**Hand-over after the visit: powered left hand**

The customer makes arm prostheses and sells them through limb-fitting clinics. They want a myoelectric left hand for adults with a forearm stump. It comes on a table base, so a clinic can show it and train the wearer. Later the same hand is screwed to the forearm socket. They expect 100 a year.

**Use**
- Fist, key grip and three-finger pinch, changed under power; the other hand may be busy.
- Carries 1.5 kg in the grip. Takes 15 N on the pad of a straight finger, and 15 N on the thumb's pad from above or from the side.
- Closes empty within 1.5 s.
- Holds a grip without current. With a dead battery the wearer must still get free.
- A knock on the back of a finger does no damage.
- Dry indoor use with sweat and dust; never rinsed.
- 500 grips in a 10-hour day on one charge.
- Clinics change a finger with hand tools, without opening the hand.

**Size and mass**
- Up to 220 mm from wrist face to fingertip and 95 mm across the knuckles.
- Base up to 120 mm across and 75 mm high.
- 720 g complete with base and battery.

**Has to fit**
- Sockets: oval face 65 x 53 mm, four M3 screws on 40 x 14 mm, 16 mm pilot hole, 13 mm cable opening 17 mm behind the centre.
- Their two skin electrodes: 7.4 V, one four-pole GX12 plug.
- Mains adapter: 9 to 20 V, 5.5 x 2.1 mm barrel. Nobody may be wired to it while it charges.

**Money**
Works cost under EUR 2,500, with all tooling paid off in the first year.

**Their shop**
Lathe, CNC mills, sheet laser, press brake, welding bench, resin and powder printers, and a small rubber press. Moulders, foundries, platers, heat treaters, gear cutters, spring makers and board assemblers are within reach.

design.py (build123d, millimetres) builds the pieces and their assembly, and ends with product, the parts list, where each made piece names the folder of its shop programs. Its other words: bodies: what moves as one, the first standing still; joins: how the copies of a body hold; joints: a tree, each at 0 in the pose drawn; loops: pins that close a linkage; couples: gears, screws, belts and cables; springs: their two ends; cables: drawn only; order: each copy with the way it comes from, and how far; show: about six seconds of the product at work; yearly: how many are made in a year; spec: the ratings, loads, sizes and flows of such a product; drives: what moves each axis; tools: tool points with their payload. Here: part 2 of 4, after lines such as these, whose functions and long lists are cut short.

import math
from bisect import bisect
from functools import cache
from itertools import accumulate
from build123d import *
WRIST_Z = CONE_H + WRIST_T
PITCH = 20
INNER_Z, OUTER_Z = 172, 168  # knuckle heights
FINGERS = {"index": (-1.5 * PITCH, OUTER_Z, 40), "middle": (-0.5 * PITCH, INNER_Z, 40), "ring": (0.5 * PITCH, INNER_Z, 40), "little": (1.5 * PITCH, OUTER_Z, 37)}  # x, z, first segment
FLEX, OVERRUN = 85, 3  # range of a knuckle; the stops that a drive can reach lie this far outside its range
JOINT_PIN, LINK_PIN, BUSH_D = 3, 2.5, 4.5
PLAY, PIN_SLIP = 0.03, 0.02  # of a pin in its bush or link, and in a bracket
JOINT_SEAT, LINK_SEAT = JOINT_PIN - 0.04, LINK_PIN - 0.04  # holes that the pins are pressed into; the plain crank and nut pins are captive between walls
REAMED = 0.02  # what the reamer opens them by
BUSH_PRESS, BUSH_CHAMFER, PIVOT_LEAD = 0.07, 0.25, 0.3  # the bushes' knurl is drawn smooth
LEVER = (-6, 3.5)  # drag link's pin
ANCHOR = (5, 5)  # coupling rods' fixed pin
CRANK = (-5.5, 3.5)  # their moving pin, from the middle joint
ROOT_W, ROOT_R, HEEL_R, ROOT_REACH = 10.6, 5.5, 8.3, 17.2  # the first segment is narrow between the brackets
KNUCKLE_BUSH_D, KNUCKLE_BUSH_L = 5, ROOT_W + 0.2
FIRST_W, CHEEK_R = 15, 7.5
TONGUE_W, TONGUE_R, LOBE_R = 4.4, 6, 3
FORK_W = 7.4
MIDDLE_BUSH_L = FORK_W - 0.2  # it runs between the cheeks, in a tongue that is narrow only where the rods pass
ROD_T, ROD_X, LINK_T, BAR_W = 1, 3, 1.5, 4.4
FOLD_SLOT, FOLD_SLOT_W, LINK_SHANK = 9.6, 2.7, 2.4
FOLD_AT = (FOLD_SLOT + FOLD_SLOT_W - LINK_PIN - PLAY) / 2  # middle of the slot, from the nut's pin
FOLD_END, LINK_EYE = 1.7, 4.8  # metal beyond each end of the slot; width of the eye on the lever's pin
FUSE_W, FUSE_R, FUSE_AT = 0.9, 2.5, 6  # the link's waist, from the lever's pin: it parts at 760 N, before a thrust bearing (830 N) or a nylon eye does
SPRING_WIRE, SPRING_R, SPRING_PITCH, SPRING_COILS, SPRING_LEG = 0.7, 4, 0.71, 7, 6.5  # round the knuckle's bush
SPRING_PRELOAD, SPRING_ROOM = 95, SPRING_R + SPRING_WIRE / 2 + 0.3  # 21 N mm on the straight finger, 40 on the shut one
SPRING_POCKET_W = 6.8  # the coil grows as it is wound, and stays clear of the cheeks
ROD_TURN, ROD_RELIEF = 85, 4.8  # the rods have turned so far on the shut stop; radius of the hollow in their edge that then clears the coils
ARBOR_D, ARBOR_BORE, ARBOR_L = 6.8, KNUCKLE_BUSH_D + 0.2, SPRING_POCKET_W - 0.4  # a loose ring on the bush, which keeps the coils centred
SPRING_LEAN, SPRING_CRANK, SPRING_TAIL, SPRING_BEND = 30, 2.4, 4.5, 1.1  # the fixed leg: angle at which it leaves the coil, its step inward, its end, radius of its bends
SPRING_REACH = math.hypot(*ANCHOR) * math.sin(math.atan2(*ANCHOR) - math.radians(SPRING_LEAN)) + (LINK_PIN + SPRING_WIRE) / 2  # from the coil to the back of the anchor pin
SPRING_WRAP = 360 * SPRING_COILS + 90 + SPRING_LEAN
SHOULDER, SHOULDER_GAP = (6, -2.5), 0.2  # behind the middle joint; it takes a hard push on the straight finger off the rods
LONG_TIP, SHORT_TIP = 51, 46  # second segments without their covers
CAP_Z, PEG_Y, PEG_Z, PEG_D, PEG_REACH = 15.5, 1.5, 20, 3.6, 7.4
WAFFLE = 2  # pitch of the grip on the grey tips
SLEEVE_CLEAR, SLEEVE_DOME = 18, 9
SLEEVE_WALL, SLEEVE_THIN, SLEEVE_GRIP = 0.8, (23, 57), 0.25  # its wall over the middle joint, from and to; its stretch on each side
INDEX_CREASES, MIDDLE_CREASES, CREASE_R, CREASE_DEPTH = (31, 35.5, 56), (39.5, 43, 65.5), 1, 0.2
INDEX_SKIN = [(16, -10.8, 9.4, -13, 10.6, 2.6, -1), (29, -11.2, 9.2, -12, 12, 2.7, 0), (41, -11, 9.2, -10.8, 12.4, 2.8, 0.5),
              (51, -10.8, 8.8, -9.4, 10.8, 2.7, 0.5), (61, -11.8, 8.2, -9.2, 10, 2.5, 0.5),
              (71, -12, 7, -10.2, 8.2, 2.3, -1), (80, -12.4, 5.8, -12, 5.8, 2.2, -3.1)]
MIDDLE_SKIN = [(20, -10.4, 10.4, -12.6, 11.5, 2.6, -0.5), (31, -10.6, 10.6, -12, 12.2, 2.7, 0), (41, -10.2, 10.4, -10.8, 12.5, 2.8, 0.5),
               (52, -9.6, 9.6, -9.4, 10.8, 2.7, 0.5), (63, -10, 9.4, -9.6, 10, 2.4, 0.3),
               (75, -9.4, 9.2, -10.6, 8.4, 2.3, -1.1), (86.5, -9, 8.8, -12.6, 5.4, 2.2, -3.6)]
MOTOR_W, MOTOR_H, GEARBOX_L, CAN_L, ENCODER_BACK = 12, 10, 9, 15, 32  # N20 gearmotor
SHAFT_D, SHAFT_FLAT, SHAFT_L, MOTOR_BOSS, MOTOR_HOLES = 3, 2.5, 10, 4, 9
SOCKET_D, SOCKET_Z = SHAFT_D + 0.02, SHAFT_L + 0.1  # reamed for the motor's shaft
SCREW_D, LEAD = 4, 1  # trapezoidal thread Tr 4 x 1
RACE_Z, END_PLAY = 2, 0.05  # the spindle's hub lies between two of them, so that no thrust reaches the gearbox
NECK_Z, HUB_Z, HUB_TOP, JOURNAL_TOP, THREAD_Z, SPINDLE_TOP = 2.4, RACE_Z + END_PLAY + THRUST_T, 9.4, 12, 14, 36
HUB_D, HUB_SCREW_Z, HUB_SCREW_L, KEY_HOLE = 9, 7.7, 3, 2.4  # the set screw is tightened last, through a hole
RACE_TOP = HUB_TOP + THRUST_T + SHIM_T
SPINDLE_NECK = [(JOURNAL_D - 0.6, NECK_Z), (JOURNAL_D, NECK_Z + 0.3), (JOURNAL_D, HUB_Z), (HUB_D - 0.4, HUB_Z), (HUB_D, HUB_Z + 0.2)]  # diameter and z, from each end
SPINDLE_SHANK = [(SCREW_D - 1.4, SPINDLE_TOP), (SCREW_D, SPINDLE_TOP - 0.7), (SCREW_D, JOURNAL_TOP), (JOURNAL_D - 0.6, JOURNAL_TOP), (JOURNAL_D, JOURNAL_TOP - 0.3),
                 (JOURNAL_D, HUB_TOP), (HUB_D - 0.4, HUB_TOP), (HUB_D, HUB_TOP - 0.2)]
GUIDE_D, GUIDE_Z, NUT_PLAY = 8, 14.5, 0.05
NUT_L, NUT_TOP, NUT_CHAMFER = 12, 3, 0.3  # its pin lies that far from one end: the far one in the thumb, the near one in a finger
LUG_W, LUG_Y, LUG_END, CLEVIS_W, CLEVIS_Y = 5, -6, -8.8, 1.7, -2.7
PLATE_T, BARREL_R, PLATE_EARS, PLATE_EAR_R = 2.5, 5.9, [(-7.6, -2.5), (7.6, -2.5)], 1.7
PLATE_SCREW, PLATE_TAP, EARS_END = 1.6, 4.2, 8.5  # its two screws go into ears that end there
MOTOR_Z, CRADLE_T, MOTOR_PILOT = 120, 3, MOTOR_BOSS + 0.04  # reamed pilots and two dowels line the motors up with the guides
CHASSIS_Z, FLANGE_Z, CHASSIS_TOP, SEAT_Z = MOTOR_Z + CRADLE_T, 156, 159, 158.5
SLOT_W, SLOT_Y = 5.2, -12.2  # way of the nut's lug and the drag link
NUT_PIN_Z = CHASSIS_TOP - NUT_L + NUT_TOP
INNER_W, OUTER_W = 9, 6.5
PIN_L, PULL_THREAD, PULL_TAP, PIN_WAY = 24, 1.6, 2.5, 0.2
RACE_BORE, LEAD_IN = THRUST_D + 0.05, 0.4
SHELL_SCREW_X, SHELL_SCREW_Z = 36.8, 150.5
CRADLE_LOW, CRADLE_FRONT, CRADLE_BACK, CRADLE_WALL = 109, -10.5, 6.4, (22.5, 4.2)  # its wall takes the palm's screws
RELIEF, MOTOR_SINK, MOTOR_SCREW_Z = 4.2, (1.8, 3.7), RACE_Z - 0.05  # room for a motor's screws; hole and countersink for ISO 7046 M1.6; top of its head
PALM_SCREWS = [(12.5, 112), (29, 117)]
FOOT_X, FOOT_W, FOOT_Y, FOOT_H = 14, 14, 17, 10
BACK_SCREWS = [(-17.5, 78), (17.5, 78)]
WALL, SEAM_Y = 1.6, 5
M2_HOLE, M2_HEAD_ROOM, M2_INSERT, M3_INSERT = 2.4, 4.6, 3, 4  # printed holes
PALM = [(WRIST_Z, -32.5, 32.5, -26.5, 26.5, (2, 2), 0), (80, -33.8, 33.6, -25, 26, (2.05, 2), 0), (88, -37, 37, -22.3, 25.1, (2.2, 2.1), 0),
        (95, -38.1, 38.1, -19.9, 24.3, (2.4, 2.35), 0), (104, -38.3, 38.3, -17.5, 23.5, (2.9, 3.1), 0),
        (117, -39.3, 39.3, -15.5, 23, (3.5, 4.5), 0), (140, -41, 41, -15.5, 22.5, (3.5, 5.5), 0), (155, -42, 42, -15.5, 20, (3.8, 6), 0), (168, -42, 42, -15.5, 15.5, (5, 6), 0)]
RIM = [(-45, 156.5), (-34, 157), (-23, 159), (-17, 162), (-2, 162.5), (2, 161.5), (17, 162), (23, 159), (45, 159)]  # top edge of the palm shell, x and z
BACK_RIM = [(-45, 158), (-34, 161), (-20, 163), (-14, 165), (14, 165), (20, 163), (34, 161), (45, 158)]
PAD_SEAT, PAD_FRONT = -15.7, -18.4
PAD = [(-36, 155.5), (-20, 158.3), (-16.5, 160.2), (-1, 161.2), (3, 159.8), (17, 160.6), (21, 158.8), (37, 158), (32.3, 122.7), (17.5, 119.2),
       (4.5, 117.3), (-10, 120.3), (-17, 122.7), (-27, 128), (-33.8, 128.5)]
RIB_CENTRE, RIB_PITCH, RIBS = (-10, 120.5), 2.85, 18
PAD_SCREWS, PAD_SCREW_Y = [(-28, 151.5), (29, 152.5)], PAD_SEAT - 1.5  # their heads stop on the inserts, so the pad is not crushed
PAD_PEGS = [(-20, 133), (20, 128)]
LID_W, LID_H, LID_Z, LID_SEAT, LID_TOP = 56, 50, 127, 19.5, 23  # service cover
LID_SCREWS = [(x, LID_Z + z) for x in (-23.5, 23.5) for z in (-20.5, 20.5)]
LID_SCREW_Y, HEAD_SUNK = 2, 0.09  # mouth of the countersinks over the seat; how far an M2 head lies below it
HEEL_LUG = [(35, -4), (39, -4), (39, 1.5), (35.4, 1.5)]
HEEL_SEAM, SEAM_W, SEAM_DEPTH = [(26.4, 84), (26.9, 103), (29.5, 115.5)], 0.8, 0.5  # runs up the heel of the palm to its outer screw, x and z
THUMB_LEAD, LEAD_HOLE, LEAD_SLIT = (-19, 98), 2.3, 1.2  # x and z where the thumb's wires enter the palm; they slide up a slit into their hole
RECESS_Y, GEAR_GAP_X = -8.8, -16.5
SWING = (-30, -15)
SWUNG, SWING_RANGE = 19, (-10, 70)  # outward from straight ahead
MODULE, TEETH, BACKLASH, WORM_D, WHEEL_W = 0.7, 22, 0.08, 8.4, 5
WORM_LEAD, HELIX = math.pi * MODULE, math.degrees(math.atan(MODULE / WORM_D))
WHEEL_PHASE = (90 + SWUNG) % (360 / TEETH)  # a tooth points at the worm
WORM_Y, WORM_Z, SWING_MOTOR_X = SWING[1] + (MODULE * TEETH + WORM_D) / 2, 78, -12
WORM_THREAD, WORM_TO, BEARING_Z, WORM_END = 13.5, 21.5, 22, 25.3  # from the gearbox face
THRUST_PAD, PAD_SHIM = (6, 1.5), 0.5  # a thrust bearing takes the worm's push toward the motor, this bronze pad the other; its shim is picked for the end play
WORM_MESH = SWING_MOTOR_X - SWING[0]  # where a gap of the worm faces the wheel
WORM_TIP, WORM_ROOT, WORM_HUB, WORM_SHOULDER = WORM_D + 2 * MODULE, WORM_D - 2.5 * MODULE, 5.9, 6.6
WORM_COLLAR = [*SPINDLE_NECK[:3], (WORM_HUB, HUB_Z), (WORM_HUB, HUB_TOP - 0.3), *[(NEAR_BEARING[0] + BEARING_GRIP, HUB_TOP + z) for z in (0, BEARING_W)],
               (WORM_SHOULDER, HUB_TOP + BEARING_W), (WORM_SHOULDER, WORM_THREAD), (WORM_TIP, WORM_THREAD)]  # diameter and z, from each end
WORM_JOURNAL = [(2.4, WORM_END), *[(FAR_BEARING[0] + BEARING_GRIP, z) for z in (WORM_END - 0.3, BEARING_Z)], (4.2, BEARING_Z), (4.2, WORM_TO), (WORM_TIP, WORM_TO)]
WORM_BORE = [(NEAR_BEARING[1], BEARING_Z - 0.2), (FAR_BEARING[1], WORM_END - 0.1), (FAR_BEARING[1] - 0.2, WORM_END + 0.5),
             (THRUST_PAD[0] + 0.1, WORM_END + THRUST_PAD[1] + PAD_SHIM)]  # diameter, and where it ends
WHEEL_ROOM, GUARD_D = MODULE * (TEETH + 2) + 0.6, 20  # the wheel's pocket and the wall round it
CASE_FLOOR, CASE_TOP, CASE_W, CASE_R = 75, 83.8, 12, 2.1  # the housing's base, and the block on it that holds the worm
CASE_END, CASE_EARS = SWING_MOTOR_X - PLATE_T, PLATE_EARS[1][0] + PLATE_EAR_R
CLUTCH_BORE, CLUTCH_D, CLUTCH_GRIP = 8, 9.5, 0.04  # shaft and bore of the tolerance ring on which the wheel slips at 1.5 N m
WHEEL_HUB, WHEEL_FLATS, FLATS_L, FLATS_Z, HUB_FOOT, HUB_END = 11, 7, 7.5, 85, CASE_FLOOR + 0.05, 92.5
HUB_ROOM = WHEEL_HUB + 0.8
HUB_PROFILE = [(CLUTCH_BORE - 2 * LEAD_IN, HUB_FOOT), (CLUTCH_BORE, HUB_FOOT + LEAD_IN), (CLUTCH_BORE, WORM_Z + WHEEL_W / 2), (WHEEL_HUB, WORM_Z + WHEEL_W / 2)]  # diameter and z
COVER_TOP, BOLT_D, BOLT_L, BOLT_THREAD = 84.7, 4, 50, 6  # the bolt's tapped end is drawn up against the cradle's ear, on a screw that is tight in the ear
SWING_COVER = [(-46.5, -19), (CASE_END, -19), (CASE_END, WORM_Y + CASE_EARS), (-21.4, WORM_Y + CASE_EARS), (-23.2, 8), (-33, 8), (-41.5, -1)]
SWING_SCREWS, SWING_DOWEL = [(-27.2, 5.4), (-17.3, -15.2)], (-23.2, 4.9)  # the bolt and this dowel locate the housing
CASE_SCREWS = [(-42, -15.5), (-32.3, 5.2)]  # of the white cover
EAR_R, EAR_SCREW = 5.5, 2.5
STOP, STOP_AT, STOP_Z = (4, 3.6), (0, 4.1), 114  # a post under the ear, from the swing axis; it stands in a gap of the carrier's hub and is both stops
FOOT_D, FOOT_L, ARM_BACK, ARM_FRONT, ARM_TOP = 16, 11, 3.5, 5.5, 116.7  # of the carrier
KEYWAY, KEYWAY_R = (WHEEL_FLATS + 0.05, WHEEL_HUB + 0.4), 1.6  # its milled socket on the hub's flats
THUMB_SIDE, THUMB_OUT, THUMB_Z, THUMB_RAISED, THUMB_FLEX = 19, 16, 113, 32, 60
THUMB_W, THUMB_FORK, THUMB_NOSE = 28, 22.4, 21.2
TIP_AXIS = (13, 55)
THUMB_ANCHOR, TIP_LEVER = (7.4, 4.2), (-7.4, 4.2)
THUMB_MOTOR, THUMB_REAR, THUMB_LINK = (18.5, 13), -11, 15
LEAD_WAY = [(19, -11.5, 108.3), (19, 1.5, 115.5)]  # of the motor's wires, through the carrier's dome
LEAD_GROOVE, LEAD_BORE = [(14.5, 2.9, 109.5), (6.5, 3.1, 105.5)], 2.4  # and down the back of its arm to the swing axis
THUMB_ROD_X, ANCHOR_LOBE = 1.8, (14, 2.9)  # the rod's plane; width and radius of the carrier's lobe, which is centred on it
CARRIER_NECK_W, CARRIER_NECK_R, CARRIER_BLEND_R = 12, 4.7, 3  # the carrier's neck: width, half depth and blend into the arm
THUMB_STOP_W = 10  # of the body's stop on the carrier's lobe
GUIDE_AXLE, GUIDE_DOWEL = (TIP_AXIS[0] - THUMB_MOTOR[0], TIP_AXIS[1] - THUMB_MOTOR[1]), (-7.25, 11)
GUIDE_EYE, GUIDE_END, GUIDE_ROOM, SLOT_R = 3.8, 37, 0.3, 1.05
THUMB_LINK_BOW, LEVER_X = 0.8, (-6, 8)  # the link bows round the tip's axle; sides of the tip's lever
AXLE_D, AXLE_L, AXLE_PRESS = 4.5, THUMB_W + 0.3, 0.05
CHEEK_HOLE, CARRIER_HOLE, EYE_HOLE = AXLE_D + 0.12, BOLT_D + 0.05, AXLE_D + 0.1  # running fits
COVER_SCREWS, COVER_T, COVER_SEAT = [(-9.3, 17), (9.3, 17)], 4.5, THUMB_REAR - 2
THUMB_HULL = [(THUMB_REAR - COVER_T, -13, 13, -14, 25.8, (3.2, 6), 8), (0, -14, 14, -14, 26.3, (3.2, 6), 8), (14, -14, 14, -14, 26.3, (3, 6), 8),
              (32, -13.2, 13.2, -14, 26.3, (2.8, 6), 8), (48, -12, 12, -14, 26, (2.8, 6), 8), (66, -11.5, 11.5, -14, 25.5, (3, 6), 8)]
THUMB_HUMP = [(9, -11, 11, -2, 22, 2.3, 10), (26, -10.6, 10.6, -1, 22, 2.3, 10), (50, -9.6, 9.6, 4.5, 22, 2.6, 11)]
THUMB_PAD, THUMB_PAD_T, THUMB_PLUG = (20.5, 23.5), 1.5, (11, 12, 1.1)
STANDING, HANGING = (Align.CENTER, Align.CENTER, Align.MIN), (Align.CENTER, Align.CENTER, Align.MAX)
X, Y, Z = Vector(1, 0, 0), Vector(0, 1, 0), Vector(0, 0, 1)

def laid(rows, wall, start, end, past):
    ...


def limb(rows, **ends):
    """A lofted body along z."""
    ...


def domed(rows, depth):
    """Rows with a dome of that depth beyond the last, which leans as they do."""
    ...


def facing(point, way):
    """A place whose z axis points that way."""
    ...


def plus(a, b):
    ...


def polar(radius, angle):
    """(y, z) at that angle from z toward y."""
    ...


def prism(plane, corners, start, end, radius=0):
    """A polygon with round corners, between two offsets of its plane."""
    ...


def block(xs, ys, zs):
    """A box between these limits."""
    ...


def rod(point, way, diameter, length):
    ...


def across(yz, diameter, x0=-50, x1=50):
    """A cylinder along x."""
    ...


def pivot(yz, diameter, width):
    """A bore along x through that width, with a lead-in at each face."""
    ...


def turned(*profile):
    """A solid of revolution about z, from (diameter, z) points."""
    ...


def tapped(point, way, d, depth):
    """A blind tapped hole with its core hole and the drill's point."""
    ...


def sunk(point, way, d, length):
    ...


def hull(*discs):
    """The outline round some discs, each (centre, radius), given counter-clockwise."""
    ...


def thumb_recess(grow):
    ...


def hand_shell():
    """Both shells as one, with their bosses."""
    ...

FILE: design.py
def make_palm_shell():
    with BuildPart() as seam:
        with BuildSketch(Plane.XZ):
            SlotArc(Edge.make_three_point_arc(*HEEL_SEAM), SEAM_W)
        extrude(amount=30, dir=-Y)
        add(limb(PALM, wall=SEAM_DEPTH), mode=Mode.SUBTRACT)
    with BuildPart() as shell:
        add(hand_shell())
        add(prism(Plane.XZ, [(-45, 60), (45, 60), *RIM[::-1]], 0.1 - SEAM_Y, 40), mode=Mode.INTERSECT)
        add([thumb_recess(0), seam.part], mode=Mode.SUBTRACT)
        for low, half in ((MOTOR_Z, EAR_R + 1.2), (STOP_Z, STOP[0] / 2)):  # for the cradle's ear with its screw, and its post
            add(block((SWING[0] - half - 0.4, SWING[0] + half + 0.4), (-12, -5), (low - 0.4, CHASSIS_Z + 2.5)), mode=Mode.SUBTRACT)
        add([block((-50, GEAR_GAP_X), (-30, 10), (60, COVER_TOP + 0.3)), block((-50, GEAR_GAP_X), (-30, RECESS_Y - 0.4), (60, 92))], mode=Mode.SUBTRACT)  # for the swing gear and the carrier's foot
        add(rod((*SWING, 60), Z, FOOT_D + 0.8, FLATS_Z + FOOT_L + 0.4 - 60), mode=Mode.SUBTRACT)
        x, z = THUMB_LEAD
        add([rod((x, -12, z), Y, LEAD_HOLE, 6), block((x - LEAD_SLIT / 2, x + LEAD_SLIT / 2), (-12, -6), (COVER_TOP, z))], mode=Mode.SUBTRACT)
        add(prism(Plane.XY, HEEL_LUG, 84.5, 87.5, 0.6))
        add([rod((x, PAD_SEAT, z), Y, M2_INSERT, 4.6) for x, z in PAD_SCREWS + PAD_PEGS], mode=Mode.SUBTRACT)
        for x, z, seat in palm_screws():
            add([rod((x, -6, z), -Y, M2_HOLE, 20), rod((x, seat, z), -Y, M2_HEAD_ROOM, 20)], mode=Mode.SUBTRACT)
    return shell.part


def palm_screws():
    """x, z and the y of the head's seat."""
    return [(*at, CRADLE_FRONT - 3) for at in PALM_SCREWS] + [(-SHELL_SCREW_X, SHELL_SCREW_Z, -10.5)]


def back_screws():
    return [(*at, FOOT_Y + 2.5) for at in BACK_SCREWS] + [(x, SHELL_SCREW_Z, 10.5) for x in (-SHELL_SCREW_X, SHELL_SCREW_X)]


def make_back_shell():
    with BuildPart() as shell:
        add(hand_shell())
        add(prism(Plane.XZ, [(-45, 60), (45, 60), *BACK_RIM[::-1]], -40, -SEAM_Y), mode=Mode.INTERSECT)
        for s in (-1, 1):  # tongues that line up the palm shell
            add(prism(Plane.XY, [(s * x, y) for x, y in ((37, 1), (37.8, 1), (38.3, 2), (38.3, SEAM_Y + 0.2), (39.4, SEAM_Y + 0.2), (39.2, 8), (37, 8))], 131, 140))
        add(block((-50, -21), (0, 8.4), (60, COVER_TOP + 0.3)), mode=Mode.SUBTRACT)  # for the swing gear
        with BuildSketch(Plane.XZ.offset(-LID_SEAT)):
            with Locations((0, LID_Z)):
                RectangleRounded(LID_W + 0.5, LID_H + 0.5, 5.25)
        extrude(amount=-6, mode=Mode.SUBTRACT)
        with BuildSketch(Plane.XZ.offset(-12)) as window:  # reaches the board's fuse and programming pads
            with Locations((0, LID_Z)):
                RectangleRounded(LID_W - 5, LID_H - 18, 3)
                RectangleRounded(LID_W - 18, LID_H - 5, 3)
        extrude(amount=-12, mode=Mode.SUBTRACT)
        add([rod((x, LID_SEAT, z), -Y, M2_INSERT, 4.5) for x, z in LID_SCREWS], mode=Mode.SUBTRACT)
        for x, z, seat in back_screws():
            add([rod((x, 6, z), Y, M2_HOLE, 25), rod((x, seat, z), Y, M2_HEAD_ROOM, 20)], mode=Mode.SUBTRACT)
    return shell.part


def make_back_cover():
    with BuildPart() as cover:
        with BuildSketch(Plane.XZ):
            RectangleRounded(LID_W, LID_H, 5)
        extrude(amount=LID_SEAT - LID_TOP)
        with BuildSketch(Plane.XY):  # crowned like the back of the hand
            with BuildLine():
                ThreePointArc((-LID_W / 2 - 1, 1.7), (0, LID_TOP - LID_SEAT - 0.05), (LID_W / 2 + 1, 1.7))
                Polyline((LID_W / 2 + 1, 1.7), (LID_W / 2 + 1, -1), (-LID_W / 2 - 1, -1), (-LID_W / 2 - 1, 1.7))
            make_face()
        extrude(amount=LID_H, both=True, mode=Mode.INTERSECT)
        add([sunk((x, LID_SCREW_Y, z - LID_Z), -Y, 2, 3) for x, z in LID_SCREWS], mode=Mode.SUBTRACT)
    return cover.part


def make_palm_pad():
    with BuildPart() as pad:
        add(prism(Plane.XZ, PAD, -PAD_SEAT, -PAD_FRONT, 1.5))
        with BuildSketch(Plane.XY.offset(110)):  # it thins toward its sides
            for x0, x1 in ((12, 39), (-24, -39)):
                with BuildLine():
                    TangentArc((x0, PAD_FRONT), (x1, PAD_FRONT + 1.7), tangent=(x1, 0))
                    Polyline((x1, PAD_FRONT + 1.7), (x1, -25), (x0, -25), (x0, PAD_FRONT))
                make_face()
        extrude(amount=60, dir=Z, mode=Mode.SUBTRACT)
        with BuildSketch(Plane.YZ):  # and toward the knuckles
            with BuildLine():
                TangentArc((PAD_FRONT, 138), (PAD_FRONT + 1.7, 163), tangent=(0, 1))
                Polyline((PAD_FRONT + 1.7, 163), (-25, 163), (-25, 138), (PAD_FRONT, 138))
            make_face()
        extrude(amount=45, both=True, mode=Mode.SUBTRACT)
        with BuildSketch(Plane.XY.offset(RIB_CENTRE[1])):  # grooves between the concentric ribs
            for k in range(RIBS):
                x = RIB_CENTRE[0] + (k + 0.5) * RIB_PITCH
                Polygon(*[(x + dx, PAD_FRONT + dy) for dx, dy in ((-1.1, -0.15), (1.1, -0.15), (0.5, 0.35), (0.25, 1.1), (-0.25, 1.1), (-0.5, 0.35))], align=None)
        revolve(axis=Axis((RIB_CENTRE[0], 0, RIB_CENTRE[1]), Y), mode=Mode.SUBTRACT)
        add([sunk((x, PAD_SCREW_Y, z), Y, 2, 3) for x, z in PAD_SCREWS], mode=Mode.SUBTRACT)
        add([turned((0, 0), (3.2, 0), (3.2, 2.5), (2.2, 3), (0, 3)).moved(facing((x, PAD_SEAT, z), Y)) for x, z in PAD_PEGS])
    return pad.part


# ---------------------------------------------------------------- Screw drive

def shaft_socket():
    """The reamed bore for a motor's shaft, with the drill's point."""
    return turned((0, 0), (SOCKET_D, 0), (SOCKET_D, SOCKET_Z), (2.8, SOCKET_Z), (2.8, SOCKET_Z + 0.5), (0, SOCKET_Z + 1))


def make_spindle():
    with BuildPart() as spindle:
        add(turned((0, NECK_Z), *SPINDLE_NECK, *SPINDLE_SHANK[::-1], (0, SPINDLE_TOP)))
        add(shaft_socket(), mode=Mode.SUBTRACT)
        add(rod((0, 0, HUB_SCREW_Z), Y, 2, HUB_D), mode=Mode.SUBTRACT)  # M2, on the shaft's flat
    return spindle.part


def plate_outline():
    barrel, (left, right) = ((0, 0), BARREL_R), [(at, PLATE_EAR_R) for at in PLATE_EARS]
    return hull(barrel, left, barrel, right)


def make_motor_plate():
    """The bearing's washer stands half in its recess, and centres it on the bore that it shuts."""
    hole, head = MOTOR_SINK
    with BuildPart() as plate:
        extrude(plate_outline(), amount=PLATE_T, dir=Z)
        with Locations(*PLATE_EARS):
            Hole(hole / 2)
        with Locations((0, 0, RACE_Z)):
            Cylinder(RACE_BORE / 2, PLATE_T, align=STANDING, mode=Mode.SUBTRACT)
            Hole(MOTOR_PILOT / 2)
            with GridLocations(MOTOR_HOLES, 0, 2, 1):
                Cylinder(RELIEF / 2, PLATE_T, align=STANDING, mode=Mode.SUBTRACT)
                CounterSinkHole(hole / 2, head / 2, PLATE_T, 90)
    return plate.part


def plate_threads():
    return [tapped((*at, PLATE_T), Z, PLATE_SCREW, PLATE_TAP) for at in PLATE_EARS]


def stepped_bore(*steps):
    """A bore from the motor plate on, with a lead-in; each step is a diameter and the z where it ends."""
    starts = [PLATE_T + PIVOT_LEAD, *[z for _, z in steps]]
    return turned((0, PLATE_T), (steps[0][0] + 2 * PIVOT_LEAD, PLATE_T), *[(d, z) for (d, end), start in zip(steps, starts) for z in (start, end)], (0, starts[-1]))


def nut_outline():
    with BuildSketch() as outline:
        Circle((GUIDE_D - NUT_PLAY) / 2)
        RectangleRounded(LUG_W, -LUG_END, 0.5, align=(Align.CENTER, Align.MAX))
    return outline.sketch

def make_drive_nut():
    """Origin level with its pin."""
    with BuildPart() as nut:
        extrude(Pos(0, 0, NUT_TOP) * nut_outline(), amount=NUT_L, dir=-Z)
        chamfer(nut.edges().filter_by(Plane.XY), NUT_CHAMFER)
        add(block((-CLEVIS_W / 2, CLEVIS_W / 2), (-12, CLEVIS_Y), (-NUT_L, NUT_L)), mode=Mode.SUBTRACT)
        Hole(SCREW_D / 2)
        add(across((LUG_Y, 0), LINK_SEAT + REAMED), mode=Mode.SUBTRACT)
    return nut.part


def bar_outline(path):
    """A flat bar of one width along a path with round bends."""
    with BuildSketch() as outline:
        with BuildLine() as centre:
            FilletPolyline(*path, radius=12) if len(path) > 2 else Line(*path)
        SlotArc(centre.wires()[0], BAR_W) if len(path) > 2 else SlotCenterPoint(centre.line @ 0.5, path[-1], BAR_W)
    return outline.sketch


def rod_outline(path):
    """A finger's coupling rod: a bar with a hollow where it lies over the spring in the fist."""
    with BuildSketch() as outline:
        add(bar_outline(path))
        knuckle = Vector(plus(ANCHOR, polar(-math.hypot(*ANCHOR), math.degrees(math.atan2(*ANCHOR)) + ROD_TURN)))
        with Locations(knuckle):
            Circle(ROD_RELIEF, mode=Mode.SUBTRACT)
        corners = outline.vertices().filter_by(lambda v: abs((Vector(v) - knuckle).length - ROD_RELIEF) < 0.01).sort_by(Axis.Y)
        fillet([corners[0], corners[-1]], BAR_W / 2)
    return outline.sketch


def bar(path, thickness, outline=bar_outline):
    with BuildPart() as part:
        extrude(outline(path), amount=thickness, dir=Z)
        with Locations(path[0], path[-1]):
            Hole((LINK_PIN + PLAY) / 2)
    return part.part


def link_length(knuckle):
    return round(math.dist((LUG_Y, NUT_PIN_Z), plus((0, knuckle), LEVER)), 3)


def fold_slot():
    """The nut's pin pulls on its lower end."""
    with BuildSketch() as slot:
        with Locations((FOLD_AT, 0)):
            SlotCenterToCenter(FOLD_SLOT, FOLD_SLOT_W)
    return slot.sketch


def slotted_outline(length):
    with BuildSketch() as outline:
        with Locations((FOLD_AT, 0)):
            SlotOverall(FOLD_SLOT + FOLD_SLOT_W + 2 * FOLD_END, BAR_W)
        with Locations((length, 0)):
            Circle(LINK_EYE / 2)
        Rectangle(length, LINK_SHANK, align=(Align.MIN, Align.CENTER))
        fillet(outline.vertices().filter_by(lambda v: abs(abs(v.Y) - LINK_SHANK / 2) < 0.01), 1)
        with Locations(*[(length - FUSE_AT, s * (FUSE_W / 2 + FUSE_R)) for s in (-1, 1)]):
            Circle(FUSE_R, mode=Mode.SUBTRACT)
    return outline.sketch


def slotted_link(length):
    """A finger's drag link, from the nut's pin along x."""
    with BuildPart() as link:
        extrude(slotted_outline(length), amount=LINK_T, dir=Z)
        extrude(fold_slot(), amount=LINK_T, dir=Z, mode=Mode.SUBTRACT)
        with Locations((length, 0)):
            Hole((LINK_PIN + PLAY) / 2)
    return link.part


def rod_path(length):
    return [ANCHOR, (ANCHOR[0], 13), (-6, length - 7), plus((0, length), CRANK)]


def thumb_rod_path():
    return [THUMB_ANCHOR, (2.5, 23), (2.5, 46), plus(TIP_AXIS, TIP_LEVER)]


def thumb_link_path():
    return [(0, 0), (0.6 * THUMB_LINK, THUMB_LINK_BOW), (THUMB_LINK, 0)]


def make_long_link():
    return slotted_link(link_length(INNER_Z))


def make_short_link():
    return slotted_link(link_length(OUTER_Z))


def make_thumb_link():
    return bar(thumb_link_path(), LINK_T)


def make_coupling_rod():
    return bar(rod_path(FINGERS["ring"][2]), ROD_T, rod_outline)


def make_little_rod():
    return bar(rod_path(FINGERS["little"][2]), ROD_T, rod_outline)


def make_thumb_rod():
    return bar(thumb_rod_path(), LINK_T)


def sleeve_bush(diameter, length):
    with BuildPart() as bush:
        Cylinder((diameter + BUSH_PRESS) / 2, length)
        chamfer(bush.edges().filter_by(GeomType.CIRCLE), BUSH_CHAMFER)
        Hole((JOINT_PIN + PLAY) / 2)
    return bush.part


def make_knuckle_bush():
    return sleeve_bush(KNUCKLE_BUSH_D, KNUCKLE_BUSH_L)


def make_middle_bush():
    return sleeve_bush(BUSH_D, MIDDLE_BUSH_L)


def make_knuckle_pin():
    """Origin on its outer end, which is tapped for pulling."""
    with BuildPart() as pin:
        Cylinder(JOINT_PIN / 2, PIN_L, align=STANDING)
        chamfer(pin.edges().filter_by(GeomType.CIRCLE), BUSH_CHAMFER)
        add(tapped((0, 0, 0), Z, PULL_THREAD, PULL_TAP), mode=Mode.SUBTRACT)
    return pin.part


def spring_legs():
    """The corners of each leg, from the coil to its tip. The fixed one passes under a rod's eye, steps in between the rods and lies on the back of the anchor pin;
    the other lies on the wall of the finger's pocket."""
    x = SPRING_PITCH * SPRING_WRAP / 720
    fixed = [Vector(-x, *polar(SPRING_R, SPRING_LEAN)), Vector(0, *polar(SPRING_REACH, SPRING_LEAN + 90)), X * SPRING_CRANK, Vector(0, *polar(SPRING_TAIL, SPRING_LEAN))]
    return list(accumulate(fixed)), [Vector(x, -SPRING_R, z) for z in (0, -SPRING_LEG)]


def make_finger_spring():
    """Opens a finger; origin on the knuckle."""
    fixed, moving = spring_legs()
    with BuildPart() as spring:
        with BuildSketch(Plane.YZ):  # its close coils are drawn as a ring
            Circle(SPRING_R + SPRING_PITCH / 2)
            Circle(SPRING_R - SPRING_PITCH / 2, mode=Mode.SUBTRACT)
        extrude(amount=SPRING_PITCH * (SPRING_WRAP / 360 + 1) / 2, both=True)
        with BuildLine() as leg:
            FilletPolyline(*fixed, radius=SPRING_BEND)
        with BuildSketch(Plane(fixed[0], z_dir=fixed[1] - fixed[0])):
            Circle(SPRING_WIRE / 2)
        sweep(path=leg.wire())
        add(rod(moving[0], -Z, SPRING_WIRE, SPRING_LEG))
    return spring.part


def make_spring_arbor():
    with BuildPart() as arbor:
        Cylinder(ARBOR_D / 2, ARBOR_L)
        Hole(ARBOR_BORE / 2)
        chamfer(arbor.edges().filter_by(GeomType.CIRCLE).group_by(SortBy.RADIUS)[0], PIVOT_LEAD)
    return arbor.part


# ---------------------------------------------------------------- Fingers

def first_segment(length):
    w = FIRST_W / 2
    anchor, shut = math.degrees(math.atan2(*ANCHOR)), math.degrees(math.atan2(*ANCHOR)) + FLEX + OVERRUN
    rows = [(-HEEL_R - 1, -w, w, -11, 8, 6, 0), (12, -w, w, -9.5, 8.5, 4.5, 0), (22, -w, w, -8.3, 8.7, 4, 0), (length - 8, -w, w, -7.8, 8.2, 4.5, 0),
            (length + CHEEK_R + 1, -w, w, -8.2, 8.2, 6, 0)]
    with BuildPart() as segment:
        add(limb(rows))
        with BuildSketch(Plane.YZ):  # side view: hub, lever, and the round cheeks of the middle joint
            Circle(HEEL_R)
            Polygon((0, 0), polar(14, shut + 7), (12, 0), polar(14, anchor), align=None, mode=Mode.SUBTRACT)  # way of the anchor pin
            Polygon((0, 0), polar(10, anchor), (7.5, 11), (0, 10), align=None)
            add(hull(((0, 0), ROOT_R), ((-2.8, 7), 4.6), (LEVER, LOBE_R)))
            Polygon((-8.9, 6.5), (2.5, 6.5), (10, 12), (10, length - 12), (CHEEK_R, length), (-CHEEK_R, length), (-10.5, length - 16), (-10.5, 12), align=None)
            with Locations((0, length)):
                Circle(CHEEK_R)
            with Locations(ANCHOR, polar(math.hypot(*ANCHOR), shut)):  # its two seats are the stops; the straight finger rests on the first
                Circle((LINK_PIN + PLAY) / 2, mode=Mode.SUBTRACT)
        extrude(amount=w + 1, both=True, mode=Mode.INTERSECT)
        add(prism(Plane.YZ, [(-7, 11), (-9.8, 13), (-9.8, length - 19), (-7, length - 16)], -4.6, 4.6, 1))  # gripping face
        add([across((0, 0), 2 * ROOT_REACH, s * ROOT_W / 2 + min(s, 0) * 5, s * ROOT_W / 2 + max(s, 0) * 5) for s in (-1, 1)], mode=Mode.SUBTRACT)
        slope = (length - 20) / 11
        way = [(2.5, -10), (14, -10), (14, 19 - 9 * slope), (-3, 19 + 8 * slope), (-3, length + 10), (-14, length + 10), (-14, 3 + 16.7 * slope), (2.5, 3.3)]
        for s in (-1, 1):  # ways of the coupling rods
            add(prism(Plane.YZ, way, *sorted((s * (TONGUE_W / 2 + 0.1), s * FORK_W / 2))), mode=Mode.SUBTRACT)
        ledge = length + SHOULDER[1] - SHOULDER_GAP
        fork = [(-14, length - 13), (-5, length - 10.8), (3, length - 8.8), (SHOULDER[0], ledge), (14, ledge), (14, length + 10), (-14, length + 10)]
        add(prism(Plane.YZ, fork, -FORK_W / 2, FORK_W / 2), mode=Mode.SUBTRACT)
        with BuildSketch(Plane.YZ):  # pocket of the spring, with the wall that its leg pushes
            Circle(SPRING_ROOM)
            wall = -SPRING_R - SPRING_WIRE / 2
            Polygon((wall, 0), (wall, -10), (12, -10), (12, SPRING_ROOM), (0, SPRING_ROOM), align=None)
        extrude(amount=SPRING_POCKET_W / 2, both=True, mode=Mode.SUBTRACT)
        add(block((-1, 1), (-14, LEVER[0] + 2.7), (-10, LEVER[1] + 2.8)), mode=Mode.SUBTRACT)  # for the drag link
        add([pivot((0, 0), KNUCKLE_BUSH_D, ROOT_W), pivot(LEVER, LINK_SEAT, ROOT_W), pivot((0, length), JOINT_SEAT, FIRST_W - 0.4)], mode=Mode.SUBTRACT)
    return segment.part


def make_first_segment():
    return first_segment(FINGERS["ring"][2])


def make_little_first_segment():
    return first_segment(FINGERS["little"][2])


def bent(z, length):
    """The y of the middle line of a second segment at z: straight, then a fixed bend forward, toward -y."""
    return 1 - 5.4 * max((z - length + 30) / 30, 0) ** 1.7


def bent_rows(length, sizes):
    """Rows on that line, from (z, half width, half depth, fullness)."""
    return [(z, -w, w, bent(z, length) - h, bent(z, length) + h, n, bent(z, length)) for z, w, h, n in sizes]


def core_rows(length, grow=0):
    """The second segment's core; with grow, the room that a cover leaves for it."""
    sizes = [(CAP_Z + 1, 6, 5.8, 3.2), (length - 22, 5.8, 5.5, 3), (length - 15, 5.5, 5.2, 2.8), (length - 9, 5.1, 4.9, 2.6), (length - 4.5, 4.8, 4.7, 2.4)]
    return domed([(4, -6.5, 6.5, -6.5, 7.2, 3.5, 0)] + bent_rows(length, [(z, w + grow, h + grow, n) for z, w, h, n in sizes]), 4.5)


def pegs(diameter, reach):
    return across((PEG_Y, PEG_Z), diameter, -reach, reach)


def second_segment(length):
    with BuildPart() as segment:
        add(limb(core_rows(length)))
        add(across((0, 0), 2 * CHEEK_R + 1.4), mode=Mode.SUBTRACT)
        add([across(CRANK, BAR_W + 0.8), block((-10, 10), (-10, 0), (0, CHEEK_R + 1))], mode=Mode.SUBTRACT)
        with BuildSketch(Plane.YZ):
            add(hull(((0, 0), TONGUE_R), ((0, 9), 5), (CRANK, LOBE_R)))
        extrude(amount=TONGUE_W / 2, both=True)
        with BuildSketch(Plane.YZ):  # behind the rods it fills the fork
            add(hull(((0, 0), TONGUE_R - 0.2), ((0.5, 9), 4.5)))
            with Locations((-2, 0)):
                Rectangle(10, 40, align=(Align.MAX, Align.CENTER), mode=Mode.SUBTRACT)
            Circle(BUSH_D / 2 + 1)
            Polygon((0, SHOULDER[1]), (CHEEK_R + 0.3, SHOULDER[1]), (6.7, 8), (0, 8), align=None)  # shoulder
        extrude(amount=MIDDLE_BUSH_L / 2 - 0.1, both=True)
        add(pegs(PEG_D, PEG_REACH))
        add([pivot((0, 0), BUSH_D, MIDDLE_BUSH_L - 0.2), pivot(CRANK, LINK_SEAT, TONGUE_W)], mode=Mode.SUBTRACT)
    return segment.part


def make_long_second_segment():
    return second_segment(LONG_TIP)


def make_short_second_segment():
    return second_segment(SHORT_TIP)


def cap_rows(length):
    return domed(bent_rows(length, [(CAP_Z, 7.7, 7.6, 3.4), (length - 22, 7.6, 7.5, 3), (length - 15, 7.4, 7.3, 2.7), (length - 8, 7.3, 7.2, 2.4), (length - 3, 7.1, 7.1, 2.3)]), 7)


def waffle(length):
    """The studs of a grey tip's grip, each square to the skin."""
    rows, studs = laid(cap_rows(length), 0, None, None, 0), []
    for k in range(int((length - CAP_Z - 5) / WAFFLE)):
        z = CAP_Z + (k + 0.7) * WAFFLE
        low, high = (rows[bisect([r[0] for r in rows], z) + i] for i in (-1, 0))
        half, front, mid, n = (a + (b - a) * (z - low[0]) / (high[0] - low[0]) for a, b in zip(*((r[2], r[3], r[6], r[5][1]) for r in (low, high))))
        depth = lambda x: mid + (front - mid) * (1 - abs(x / half) ** n) ** (1 / n)
        for x in (WAFFLE * (column - 2.5) for column in range(6)):
            out = Vector(depth(x + 0.5) - depth(x - 0.5), -1, (high[3] - low[3]) / (high[0] - low[0]))
            studs.append(block((-0.65, 0.65), (-0.65, 0.65), (-0.5, 0.3)).moved(Plane((x, depth(x), z), x_dir=Z.cross(out), z_dir=out).location))
    return studs


@cache
def fingertip(length):
    with BuildPart() as tip:
        add(limb(cap_rows(length)))
        add([limb(core_rows(length)), pegs(PEG_D, 12)], mode=Mode.SUBTRACT)
        add(waffle(length), clean=False)
    return tip.part


def make_ring_fingertip():
    return fingertip(LONG_TIP)


def make_little_fingertip():
    return fingertip(SHORT_TIP)


def sleeve_core(rows, length):
    """The room in a sleeve: it is stretched over the first segment and the tip, has sockets for the tip's pegs, and leaves a thin skin over the joint between them."""
    first, (low, high) = FINGERS["middle"][2], SLEEVE_THIN
    tip = [(first + z, *rest) for z, *rest in core_rows(length, -SLEEVE_GRIP)[1:]]
    with BuildPart() as thin:
        add(limb(rows, wall=SLEEVE_WALL))
        add(turned((0, low), (14, low), (30, low + 8), (30, high - 7), (9, high), (0, high)), mode=Mode.INTERSECT)
    with BuildPart() as room:
        add(limb([(12, -7.6, 7.6, -10.2, 8.8, 4.5, 0), (21, -7.25, 7.25, -9.6, 8.45, 4, 0), (34, -7.2, 7.2, -8.6, 8.2, 3.6, 0), (48, -6.8, 6.8, -7, 7.4, 3.4, 0.5), *tip]))
        add([thin.part, pegs(PEG_D, PEG_REACH - SLEEVE_GRIP).moved(Pos(0, 0, first))])
    return room.part


def crease(rows, z):
    """A shallow fold of the skin across the gripping side; it fades toward both flanks."""
    rows = laid(rows, 0, None, None, 0)
    low, high = (rows[bisect([r[0] for r in rows], z) + i] for i in (-1, 0))
    x0, x1, front, mid, n = (a + (b - a) * (z - low[0]) / (high[0] - low[0]) for a, b in zip(*((*r[1:4], r[6], r[5][1]) for r in (low, high))))
    skin = lambda t: Vector((x0 + x1 + t * (x1 - x0)) / 2, mid + (front - mid) * (1 - abs(t) ** n) ** (1 / n), z)
    points = [skin(t) + (skin(t + 0.01) - skin(t - 0.01)).cross(Z).normalized() * (CREASE_R - CREASE_DEPTH + 0.6 * t ** 4) for t in (k * 0.15 for k in range(-6, 7))]
    path = Edge.make_spline(points)
    with BuildPart() as fold:
        with BuildSketch(Plane(path @ 0, z_dir=path % 0, x_dir=Z)):
            Circle(CREASE_R)
        sweep(path=path)
    return fold.part


def sleeve(rows, length, creases):
    with BuildPart() as part:
        add(limb(domed(rows, SLEEVE_DOME)))
        add([crease(domed(rows, SLEEVE_DOME), z) for z in creases], mode=Mode.SUBTRACT)
        add(sleeve_core(rows, length), mode=Mode.SUBTRACT)
        add(across((0, 0), 2 * SLEEVE_CLEAR, (PITCH - INNER_W) / 2 - 0.5, PITCH), mode=Mode.SUBTRACT)  # clears the taller bracket
    return part.part


def make_index_sleeve():
    return sleeve(INDEX_SKIN, SHORT_TIP, INDEX_CREASES)


def make_middle_sleeve():
    return sleeve(MIDDLE_SKIN, LONG_TIP, MIDDLE_CREASES)


# ---------------------------------------------------------------- Thumb swing

SWING_MOTOR = Plane((SWING_MOTOR_X, WORM_Y, WORM_Z), x_dir=-Y, z_dir=-X).location


def swing_outline():
    with BuildSketch() as outline:
        Polygon(*SWING_COVER, align=None)
        fillet(outline.vertices().filter_by(lambda v: v.X < SWING_COVER[3][0] - 0.1), 1.2)
        fillet(outline.vertices().sort_by_distance((*SWING_COVER[3], 0))[0], CASE_R)
        with Locations(SWING):
            Circle(GUARD_D / 2)
        fillet([v for v in outline.vertices() if abs(math.dist((v.X, v.Y), SWING) - GUARD_D / 2) < 1e-3], CASE_R)
    return outline.sketch


def worm_block():
    """Plan of the block round the worm, with the ears for the motor plate; both ends run past the housing."""
    ears = SWING_MOTOR_X - EARS_END
    with BuildSketch() as plan:
        with Locations((ears, WORM_Y)):
            Rectangle(26, CASE_W, align=(Align.MAX, Align.CENTER))
            Rectangle(EARS_END, 2 * CASE_EARS, align=(Align.MIN, Align.CENTER))
        fillet(plan.vertices().filter_by(lambda v: abs(v.X - ears) < 0.01 and abs(v.Y - WORM_Y) < CASE_EARS - 1), CASE_R)
    return plan.sketch


def make_swing_housing():
    """The worm's bore and the bolt's hole lie in this one piece, which fixes the mesh."""
    with BuildPart() as housing:
        extrude(Pos(0, 0, WRIST_Z) * swing_outline(), amount=CASE_TOP - WRIST_Z, dir=Z)
        with BuildSketch(Plane.XY.offset(CASE_FLOOR)):
            Rectangle(120, 60)
            add(worm_block(), mode=Mode.SUBTRACT)
            with Locations(SWING):
                Circle(WHEEL_ROOM / 2)
        extrude(amount=CASE_TOP - CASE_FLOOR, mode=Mode.SUBTRACT)
        with BuildSketch(Plane.XY.offset(WRIST_Z)):
            for places, d in (([SWING], BOLT_D), ([SWING_DOWEL], LINK_PIN + PIN_SLIP), (SWING_SCREWS, 2.7), (CASE_SCREWS, 2)):
                with Locations(*places):
                    Circle(d / 2)
        extrude(amount=CASE_FLOOR - WRIST_Z, mode=Mode.SUBTRACT)
        add([cut.moved(SWING_MOTOR) for cut in (stepped_bore(*WORM_BORE), rod((0, 0, HUB_SCREW_Z), Y, KEY_HOLE, CASE_W), *plate_threads())], mode=Mode.SUBTRACT)
    return housing.part


def make_swing_cover():
    """Sits on the housing's base, astride its block, and shuts the wheel in."""
    (back_x, _), (front_x, front_y) = SWING_SCREWS
    with BuildPart() as cover:
        extrude(Pos(0, 0, CASE_FLOOR) * swing_outline(), amount=COVER_TOP - CASE_FLOOR, dir=Z)  # round over the wheel
        with BuildSketch(Plane.XY.offset(CASE_FLOOR)):
            add(worm_block())
            offset(amount=GUIDE_ROOM)
            with Locations(SWING):
                Circle(WHEEL_ROOM / 2 + GUIDE_ROOM)
            with Locations((back_x - 2.7, WORM_Y), (front_x - 2.7, front_y - 2.7), (SWING[0], WORM_Y - CASE_EARS + 1)):  # for the housing's screws and ears
                Rectangle(20, 15, align=Align.MIN)
        extrude(amount=CASE_TOP - CASE_FLOOR, mode=Mode.SUBTRACT)
        add([rod((*SWING, CASE_FLOOR), Z, HUB_ROOM, 12), *[sunk((*at, COVER_TOP), -Z, 2, 12) for at in CASE_SCREWS]], mode=Mode.SUBTRACT)
    return cover.part


def make_worm():
    """Single start, right hand, module 0.7; z from the gearbox's face."""
    tip, root, flank = WORM_TIP / 2, WORM_ROOT / 2, math.tan(math.radians(20))
    with BuildPart() as groove:
        with BuildSketch(Plane.XZ):
            Polygon(*[(r, s * (WORM_LEAD / 4 + (r - WORM_D / 2) * flank)) for r, s in ((root, -1), (tip + 0.2, -1), (tip + 0.2, 1), (root, 1))], align=None)
        sweep(path=Edge.make_helix(WORM_LEAD, WORM_LEAD, WORM_D / 2), is_frenet=True)
    with BuildPart() as worm:
        add(turned((0, NECK_Z), *WORM_COLLAR, *WORM_JOURNAL[::-1], (0, WORM_END)))
        for turn in range(-3, 3):
            add(groove.part.moved(Pos(0, 0, WORM_MESH + turn * WORM_LEAD)), mode=Mode.SUBTRACT)
        add(shaft_socket(), mode=Mode.SUBTRACT)
        add(rod((0, 0, HUB_SCREW_Z), Y, 2, 4), mode=Mode.SUBTRACT)  # M2, on the shaft's flat
    return worm.part


def make_worm_wheel():
    """A ring with involute teeth on the worm's helix angle."""
    pitch = MODULE * TEETH / 2
    base, root, tip = pitch * math.cos(math.radians(20)), pitch - 1.25 * MODULE, pitch + MODULE
    involute = lambda r: math.tan(a := math.acos(min(base / r, 1))) - a
    half = lambda r: (WORM_LEAD / 2 - BACKLASH) / (2 * pitch) + involute(pitch) - involute(r)
    spot = lambda r, a: (r * math.cos(a), r * math.sin(a))
    twist = math.degrees(WHEEL_W * math.tan(math.radians(HELIX)) / pitch)
    with BuildSketch() as teeth:
        with BuildLine():
            for k in range(TEETH):
                a, step = 2 * math.pi * k / TEETH, 2 * math.pi / TEETH
                for s in (-1, 1):
                    ThreePointArc(*[spot(r, a + s * half(r)) for r in (root, pitch, tip)])
                Line(spot(tip, a - half(tip)), spot(tip, a + half(tip)))
                Line(spot(root, a + half(root)), spot(root, a + step - half(root)))
        make_face()
    with BuildPart() as wheel:
        add(Solid.extrude_linear_with_rotation(teeth.face().moved(Pos(0, 0, -WHEEL_W / 2) * Rot(0, 0, WHEEL_PHASE - twist / 2)), (0, 0, 0), (0, 0, WHEEL_W), twist))
        add(pivot((0, 0), CLUTCH_D, WHEEL_W).moved(Rot(0, 90, 0)), mode=Mode.SUBTRACT)
    return wheel.part


def make_swing_hub():
    """Runs on the bolt and carries the wheel on its tolerance ring; its flats key it to the carrier. z as in the product."""
    with BuildPart() as hub:
        add(turned((0, HUB_FOOT), *HUB_PROFILE, (WHEEL_HUB, HUB_END - LEAD_IN), (WHEEL_HUB - 2 * LEAD_IN, HUB_END), (0, HUB_END)))
        add([block((s * WHEEL_FLATS / 2, s * 8), (-8, 8), (HUB_END - FLATS_L, HUB_END)) for s in (-1, 1)], mode=Mode.SUBTRACT)
        add(pivot((0, 0), BOLT_D + PIN_SLIP, HUB_END - HUB_FOOT).moved(Pos(0, 0, (HUB_FOOT + HUB_END) / 2) * Rot(0, 90, 0)), mode=Mode.SUBTRACT)
    return hub.part


def make_thrust_pad():
    with BuildPart() as pad:
        Cylinder(THRUST_PAD[0] / 2, THRUST_PAD[1], align=STANDING)
        chamfer(pad.edges().sort_by(Axis.Z)[0], BUSH_CHAMFER)
    return pad.part


# ---------------------------------------------------------------- Thumb

CARRIER = Pos(*SWING) * Rot(0, 0, -SWUNG)
ON_CARRIER = Pos(THUMB_SIDE, -THUMB_OUT, THUMB_Z) * Rot(0, 0, 180) * Rot(THUMB_RAISED - 90, 0, 0)
THUMB = CARRIER * ON_CARRIER


def stop_gap():
    """The gap in the carrier's hub, between the two places where the cradle's post ends the swing."""
    shut, out = (Rot(0, 0, SWUNG + angle) for angle in (SWING_RANGE[0] - OVERRUN, SWING_RANGE[1] + OVERRUN))
    half, inner = STOP[0] / 2, STOP_AT[1] - STOP[1] / 2 - 0.5
    corners = [(turn * Pos(x, y)).position for turn, x, y in ((shut, half, inner), (shut, half, 10), (out, 10, 10), (out, -half, 10), (out, -half, inner))]
    return prism(Plane.XY, [(0, 0), *[(c.X, c.Y) for c in corners]], STOP_Z - 0.3, MOTOR_Z)

def make_thumb_carrier():
    """Swings on the bolt; its neck and cross boss carry the thumb. z as in the product."""
    top, half = ARM_TOP, THUMB_FORK / 2 - 0.25
    with BuildPart() as boss:  # in the thumb's coordinates
        add(across((0, 0), 9.6, -half, half))
        fillet(boss.edges().filter_by(GeomType.CIRCLE), 1)
        with BuildSketch(Plane.YZ.offset(THUMB_ROD_X)):
            add(hull(((0, 0), CARRIER_NECK_R), (THUMB_ANCHOR, ANCHOR_LOBE[1])))
        extrude(amount=ANCHOR_LOBE[0] / 2, both=True)
        with BuildSketch(Plane.YZ):
            add(hull(((0, 0), CARRIER_NECK_R), ((-5.5, -9), CARRIER_NECK_R)))
        extrude(amount=CARRIER_NECK_W / 2, both=True)
        with BuildSketch(Plane.YZ.offset(THUMB_ROD_X)):  # for the rod
            Polygon((3.4, -7), (14, -7), (14, 12), (-7, 12), (-5, 3.6), (0, 0), (3.4, 0), align=None)
            Circle(3.15, mode=Mode.SUBTRACT)
        extrude(amount=1, both=True, mode=Mode.SUBTRACT)
    with BuildPart() as carrier:
        add(rod((0, 0, FLATS_Z), Z, FOOT_D, FOOT_L))
        add(rod((0, 0, MOTOR_Z - 0.3), -Z, 2 * EAR_R, 12))
        add(prism(Plane.XZ, [(4, FLATS_Z + 2.5), (9.5, FLATS_Z + 2.5), (13, 101), (THUMB_SIDE + 5, 108), (THUMB_SIDE + 5, top), (1, top),
                             (1, top - 8), (4, top - 11)], -ARM_BACK, ARM_FRONT, 1))
        with Locations((THUMB_SIDE + 1, -4.5, 114)):
            Sphere(6.8)
        add(boss.part.moved(ON_CARRIER))
        fillet(carrier.edges().sort_by_distance((THUMB_SIDE - CARRIER_NECK_W / 2, -ARM_FRONT, THUMB_Z))[0], CARRIER_BLEND_R)
        add([pivot((0, 0), AXLE_D, 2 * half).moved(ON_CARRIER), pivot(THUMB_ANCHOR, LINK_SEAT, ANCHOR_LOBE[0]).moved(ON_CARRIER * Pos(THUMB_ROD_X, 0, 0))], mode=Mode.SUBTRACT)
        with BuildSketch(Plane.XY.offset(FLATS_Z)):
            RectangleRounded(*KEYWAY, KEYWAY_R)
        extrude(amount=HUB_END + 0.2 - FLATS_Z, mode=Mode.SUBTRACT)
        with BuildSketch(Plane.XY.offset(FLATS_Z)):  # lead-in
            RectangleRounded(*[size + 2 * LEAD_IN for size in KEYWAY], KEYWAY_R + LEAD_IN)
        extrude(amount=LEAD_IN, taper=45, mode=Mode.SUBTRACT)
        add([rod((0, 0, FLATS_Z), Z, CARRIER_HOLE, 40), stop_gap()], mode=Mode.SUBTRACT)
        for start, end in (LEAD_WAY, LEAD_GROOVE):
            along = Vector(end) - start
            add(rod(Vector(start) - along.normalized() * 3, along, LEAD_BORE, along.length + 6), mode=Mode.SUBTRACT)
        add(block((15.5, LEAD_WAY[1][0] + 1.4), (LEAD_WAY[1][1], 6), (109, 120)), mode=Mode.SUBTRACT)  # where the wires turn down
    return carrier.part


def guide_outline(ears, grow=0):
    """The thumb guide from its end: a barrel on two legs, with or without its ears."""
    feet = [((s * (BARREL_R - 1), GUIDE_AXLE[0] - GUIDE_EYE + 1), 1 + grow) for s in (-1, 1)]
    left, right = ([(at, PLATE_EAR_R + grow)] * ears for at in PLATE_EARS)
    return hull(((0, 0), BARREL_R + grow), *left, *feet, *right)


def guide_side():
    """The same from the side: beyond the nut's way only the legs go on, as eyes for the tip's axle."""
    low, high = (GUIDE_AXLE[0] + s * GUIDE_EYE for s in (-1, 1))
    with BuildSketch() as side:
        Polygon((low, PLATE_T), (BARREL_R + 1, PLATE_T), (BARREL_R + 1, GUIDE_END), (high, GUIDE_END), (high, GUIDE_AXLE[1]), (low, GUIDE_AXLE[1]), align=None)
        fillet(side.vertices().sort_by_distance((high, GUIDE_END, 0))[0], 3.1)
        with Locations(GUIDE_AXLE):
            Circle(GUIDE_EYE)
    return side.sketch


def lug_slot():
    """Leads the thumb nut's lug, and ends its stroke; x and z."""
    with BuildSketch() as slot:
        with Locations((0, GUIDE_Z)):
            RectangleRounded(SLOT_W, GUIDE_END, SLOT_R, align=(Align.CENTER, Align.MIN))
    return slot.sketch


def make_thumb_guide():
    """Seat of the thumb's thrust bearings and guide of its nut; z from the gearbox's face."""
    end = GUIDE_AXLE[1] + GUIDE_EYE + 1
    with BuildPart() as guide:
        for ears, to in ((False, end), (True, EARS_END)):
            extrude(Pos(0, 0, PLATE_T) * guide_outline(ears), amount=to - PLATE_T, dir=Z)
        extrude(Plane.YZ * guide_side(), amount=THUMB_W / 2, both=True, mode=Mode.INTERSECT)
        add([stepped_bore((RACE_BORE, RACE_TOP), (GUIDE_D, end)), rod((0, 0, HUB_SCREW_Z), Y, KEY_HOLE, 12), *plate_threads()], mode=Mode.SUBTRACT)
        extrude(Plane.XZ * lug_slot(), amount=12, dir=-Y, mode=Mode.SUBTRACT)
        add(block((-SLOT_W / 2, SLOT_W / 2), (-12, -BARREL_R), (0, end)), mode=Mode.SUBTRACT)  # the rod's eye passes here on its way in
        add([across(GUIDE_AXLE, EYE_HOLE), across(GUIDE_DOWEL, LINK_PIN + PIN_SLIP)], mode=Mode.SUBTRACT)
    return guide.part


def make_thumb_body():
    """Holds the thumb's drive unit between two cheeks."""
    (y, z), nose = THUMB_MOTOR, THUMB_NOSE / 2
    with BuildPart() as trough:
        add(prism(Plane.XZ, [(-THUMB_FORK / 2, -20), (THUMB_FORK / 2, -20), (THUMB_FORK / 2, 10), (9.6, 45), (-9.6, 45), (-THUMB_FORK / 2, 10)], -7, 20))
        add(limb(THUMB_HUMP), mode=Mode.SUBTRACT)
        add(block((-THUMB_FORK / 2, THUMB_FORK / 2), (0, 11.9), (-20, 9)))
    with BuildPart() as part:
        add(limb(THUMB_HULL))
        with BuildSketch(Plane.YZ):
            add(hull(((0, 0), 6.5), (TIP_AXIS, 8)))
            Polygon((-4, -5), (10, THUMB_REAR), (30, THUMB_REAR), (30, 44), (23.5, 52), (TIP_AXIS[0] + 6.5, TIP_AXIS[1] + 4.6), TIP_AXIS, (2, 40), (-5.8, 8), (-6.4, 0), align=None)
        extrude(amount=20, both=True, mode=Mode.INTERSECT)
        add(trough.part, mode=Mode.SUBTRACT)
        _, opened = polar(math.hypot(*THUMB_ANCHOR), math.degrees(math.atan2(*THUMB_ANCHOR)) - OVERRUN)
        add(block((-THUMB_STOP_W / 2, THUMB_STOP_W / 2), (4.5, 10), (opened + ANCHOR_LOBE[1], 10)))  # meets the carrier's lobe when the thumb is open
        for s in (-1, 1):  # the tip's cheeks lie outside
            with BuildSketch(Plane.YZ.offset(s * nose)):
                add(hull((TIP_AXIS, 9.3), (plus(TIP_AXIS, (0, 9)), 12), (plus(TIP_AXIS, (-13, -7)), 5)))
            extrude(amount=5, dir=X * s, mode=Mode.SUBTRACT)
        with Locations((0, y, THUMB_REAR)):  # way of the motor, and of its guide
            Box(MOTOR_W + 2 * GUIDE_ROOM, MOTOR_H + 2 * GUIDE_ROOM, 80, align=STANDING, mode=Mode.SUBTRACT)
        extrude(Pos(0, y, z - 2) * guide_outline(True, GUIDE_ROOM), amount=60, dir=Z, mode=Mode.SUBTRACT)
        add(block((THUMB_ROD_X - 1.1, THUMB_ROD_X + 1.1), (-10, 11), (0, 70)), mode=Mode.SUBTRACT)  # rod
        add(block((-2.7, THUMB_ROD_X + 1.1), (-10, y), (z + GUIDE_Z - GUIDE_ROOM, 70)), mode=Mode.SUBTRACT)  # lug and link
        add(prism(Plane.YZ, [(-10, 45), (9.6, 46.5), (9.6, 56), (18, 70), (-10, 70)], LEVER_X[0] - 0.4, LEVER_X[1] + 0.4), mode=Mode.SUBTRACT)  # the tip's lever
        add([pivot((0, 0), CHEEK_HOLE, THUMB_W - 0.4), pivot(TIP_AXIS, AXLE_D, THUMB_NOSE), across(THUMB_ANCHOR, LINK_PIN + 0.6)], mode=Mode.SUBTRACT)
        add(across(plus(THUMB_MOTOR, GUIDE_DOWEL), LINK_SEAT), mode=Mode.SUBTRACT)
        add([rod((*at, THUMB_REAR), Z, M2_INSERT, 5.5) for at in COVER_SCREWS], mode=Mode.SUBTRACT)
    return part.part


def make_thumb_cover():
    """Shuts the thumb behind its motor, which it doesn't touch; the leads pass through."""
    y = THUMB_MOTOR[0]
    with BuildPart() as cover:
        add(limb(THUMB_HULL))
        add(prism(Plane.YZ, [(11.9, THUMB_REAR), (11.9, THUMB_REAR - COVER_T + 0.1), (22.5, THUMB_REAR - COVER_T + 0.1), (27, THUMB_REAR - 1), (27, THUMB_REAR)], -20, 20), mode=Mode.INTERSECT)
        add(block((-5.2, 5.2), (11, y + 3), (THUMB_REAR - 3.3, THUMB_REAR)), mode=Mode.SUBTRACT)
        add(block((-MOTOR_W / 2 - 0.5, MOTOR_W / 2 + 0.5), (11, y + MOTOR_H / 2 + 0.3), (THUMB_REAR - 0.6, THUMB_REAR)), mode=Mode.SUBTRACT)
        for at in COVER_SCREWS:
            add([rod((*at, THUMB_REAR), -Z, M2_HOLE, 6), rod((*at, COVER_SEAT), -Z, M2_HEAD_ROOM - 0.2, 6)], mode=Mode.SUBTRACT)
    return cover.part


def pad_plug(deeper):
    """The thumb pad's neck, and its lip that snaps under a ledge."""
    width, length, neck = THUMB_PLUG
    with BuildPart() as plug:
        with BuildSketch():
            RectangleRounded(width, length, 3)
        extrude(amount=-neck)
        with BuildSketch(Plane.XY.offset(-neck)):
            RectangleRounded(width + 1.4, length + 1.4, 3.7)
        extrude(amount=-1.2 - deeper)
        if not deeper:
            chamfer(plug.faces().sort_by(Axis.Z)[0].edges(), 0.8)
    return plug.part
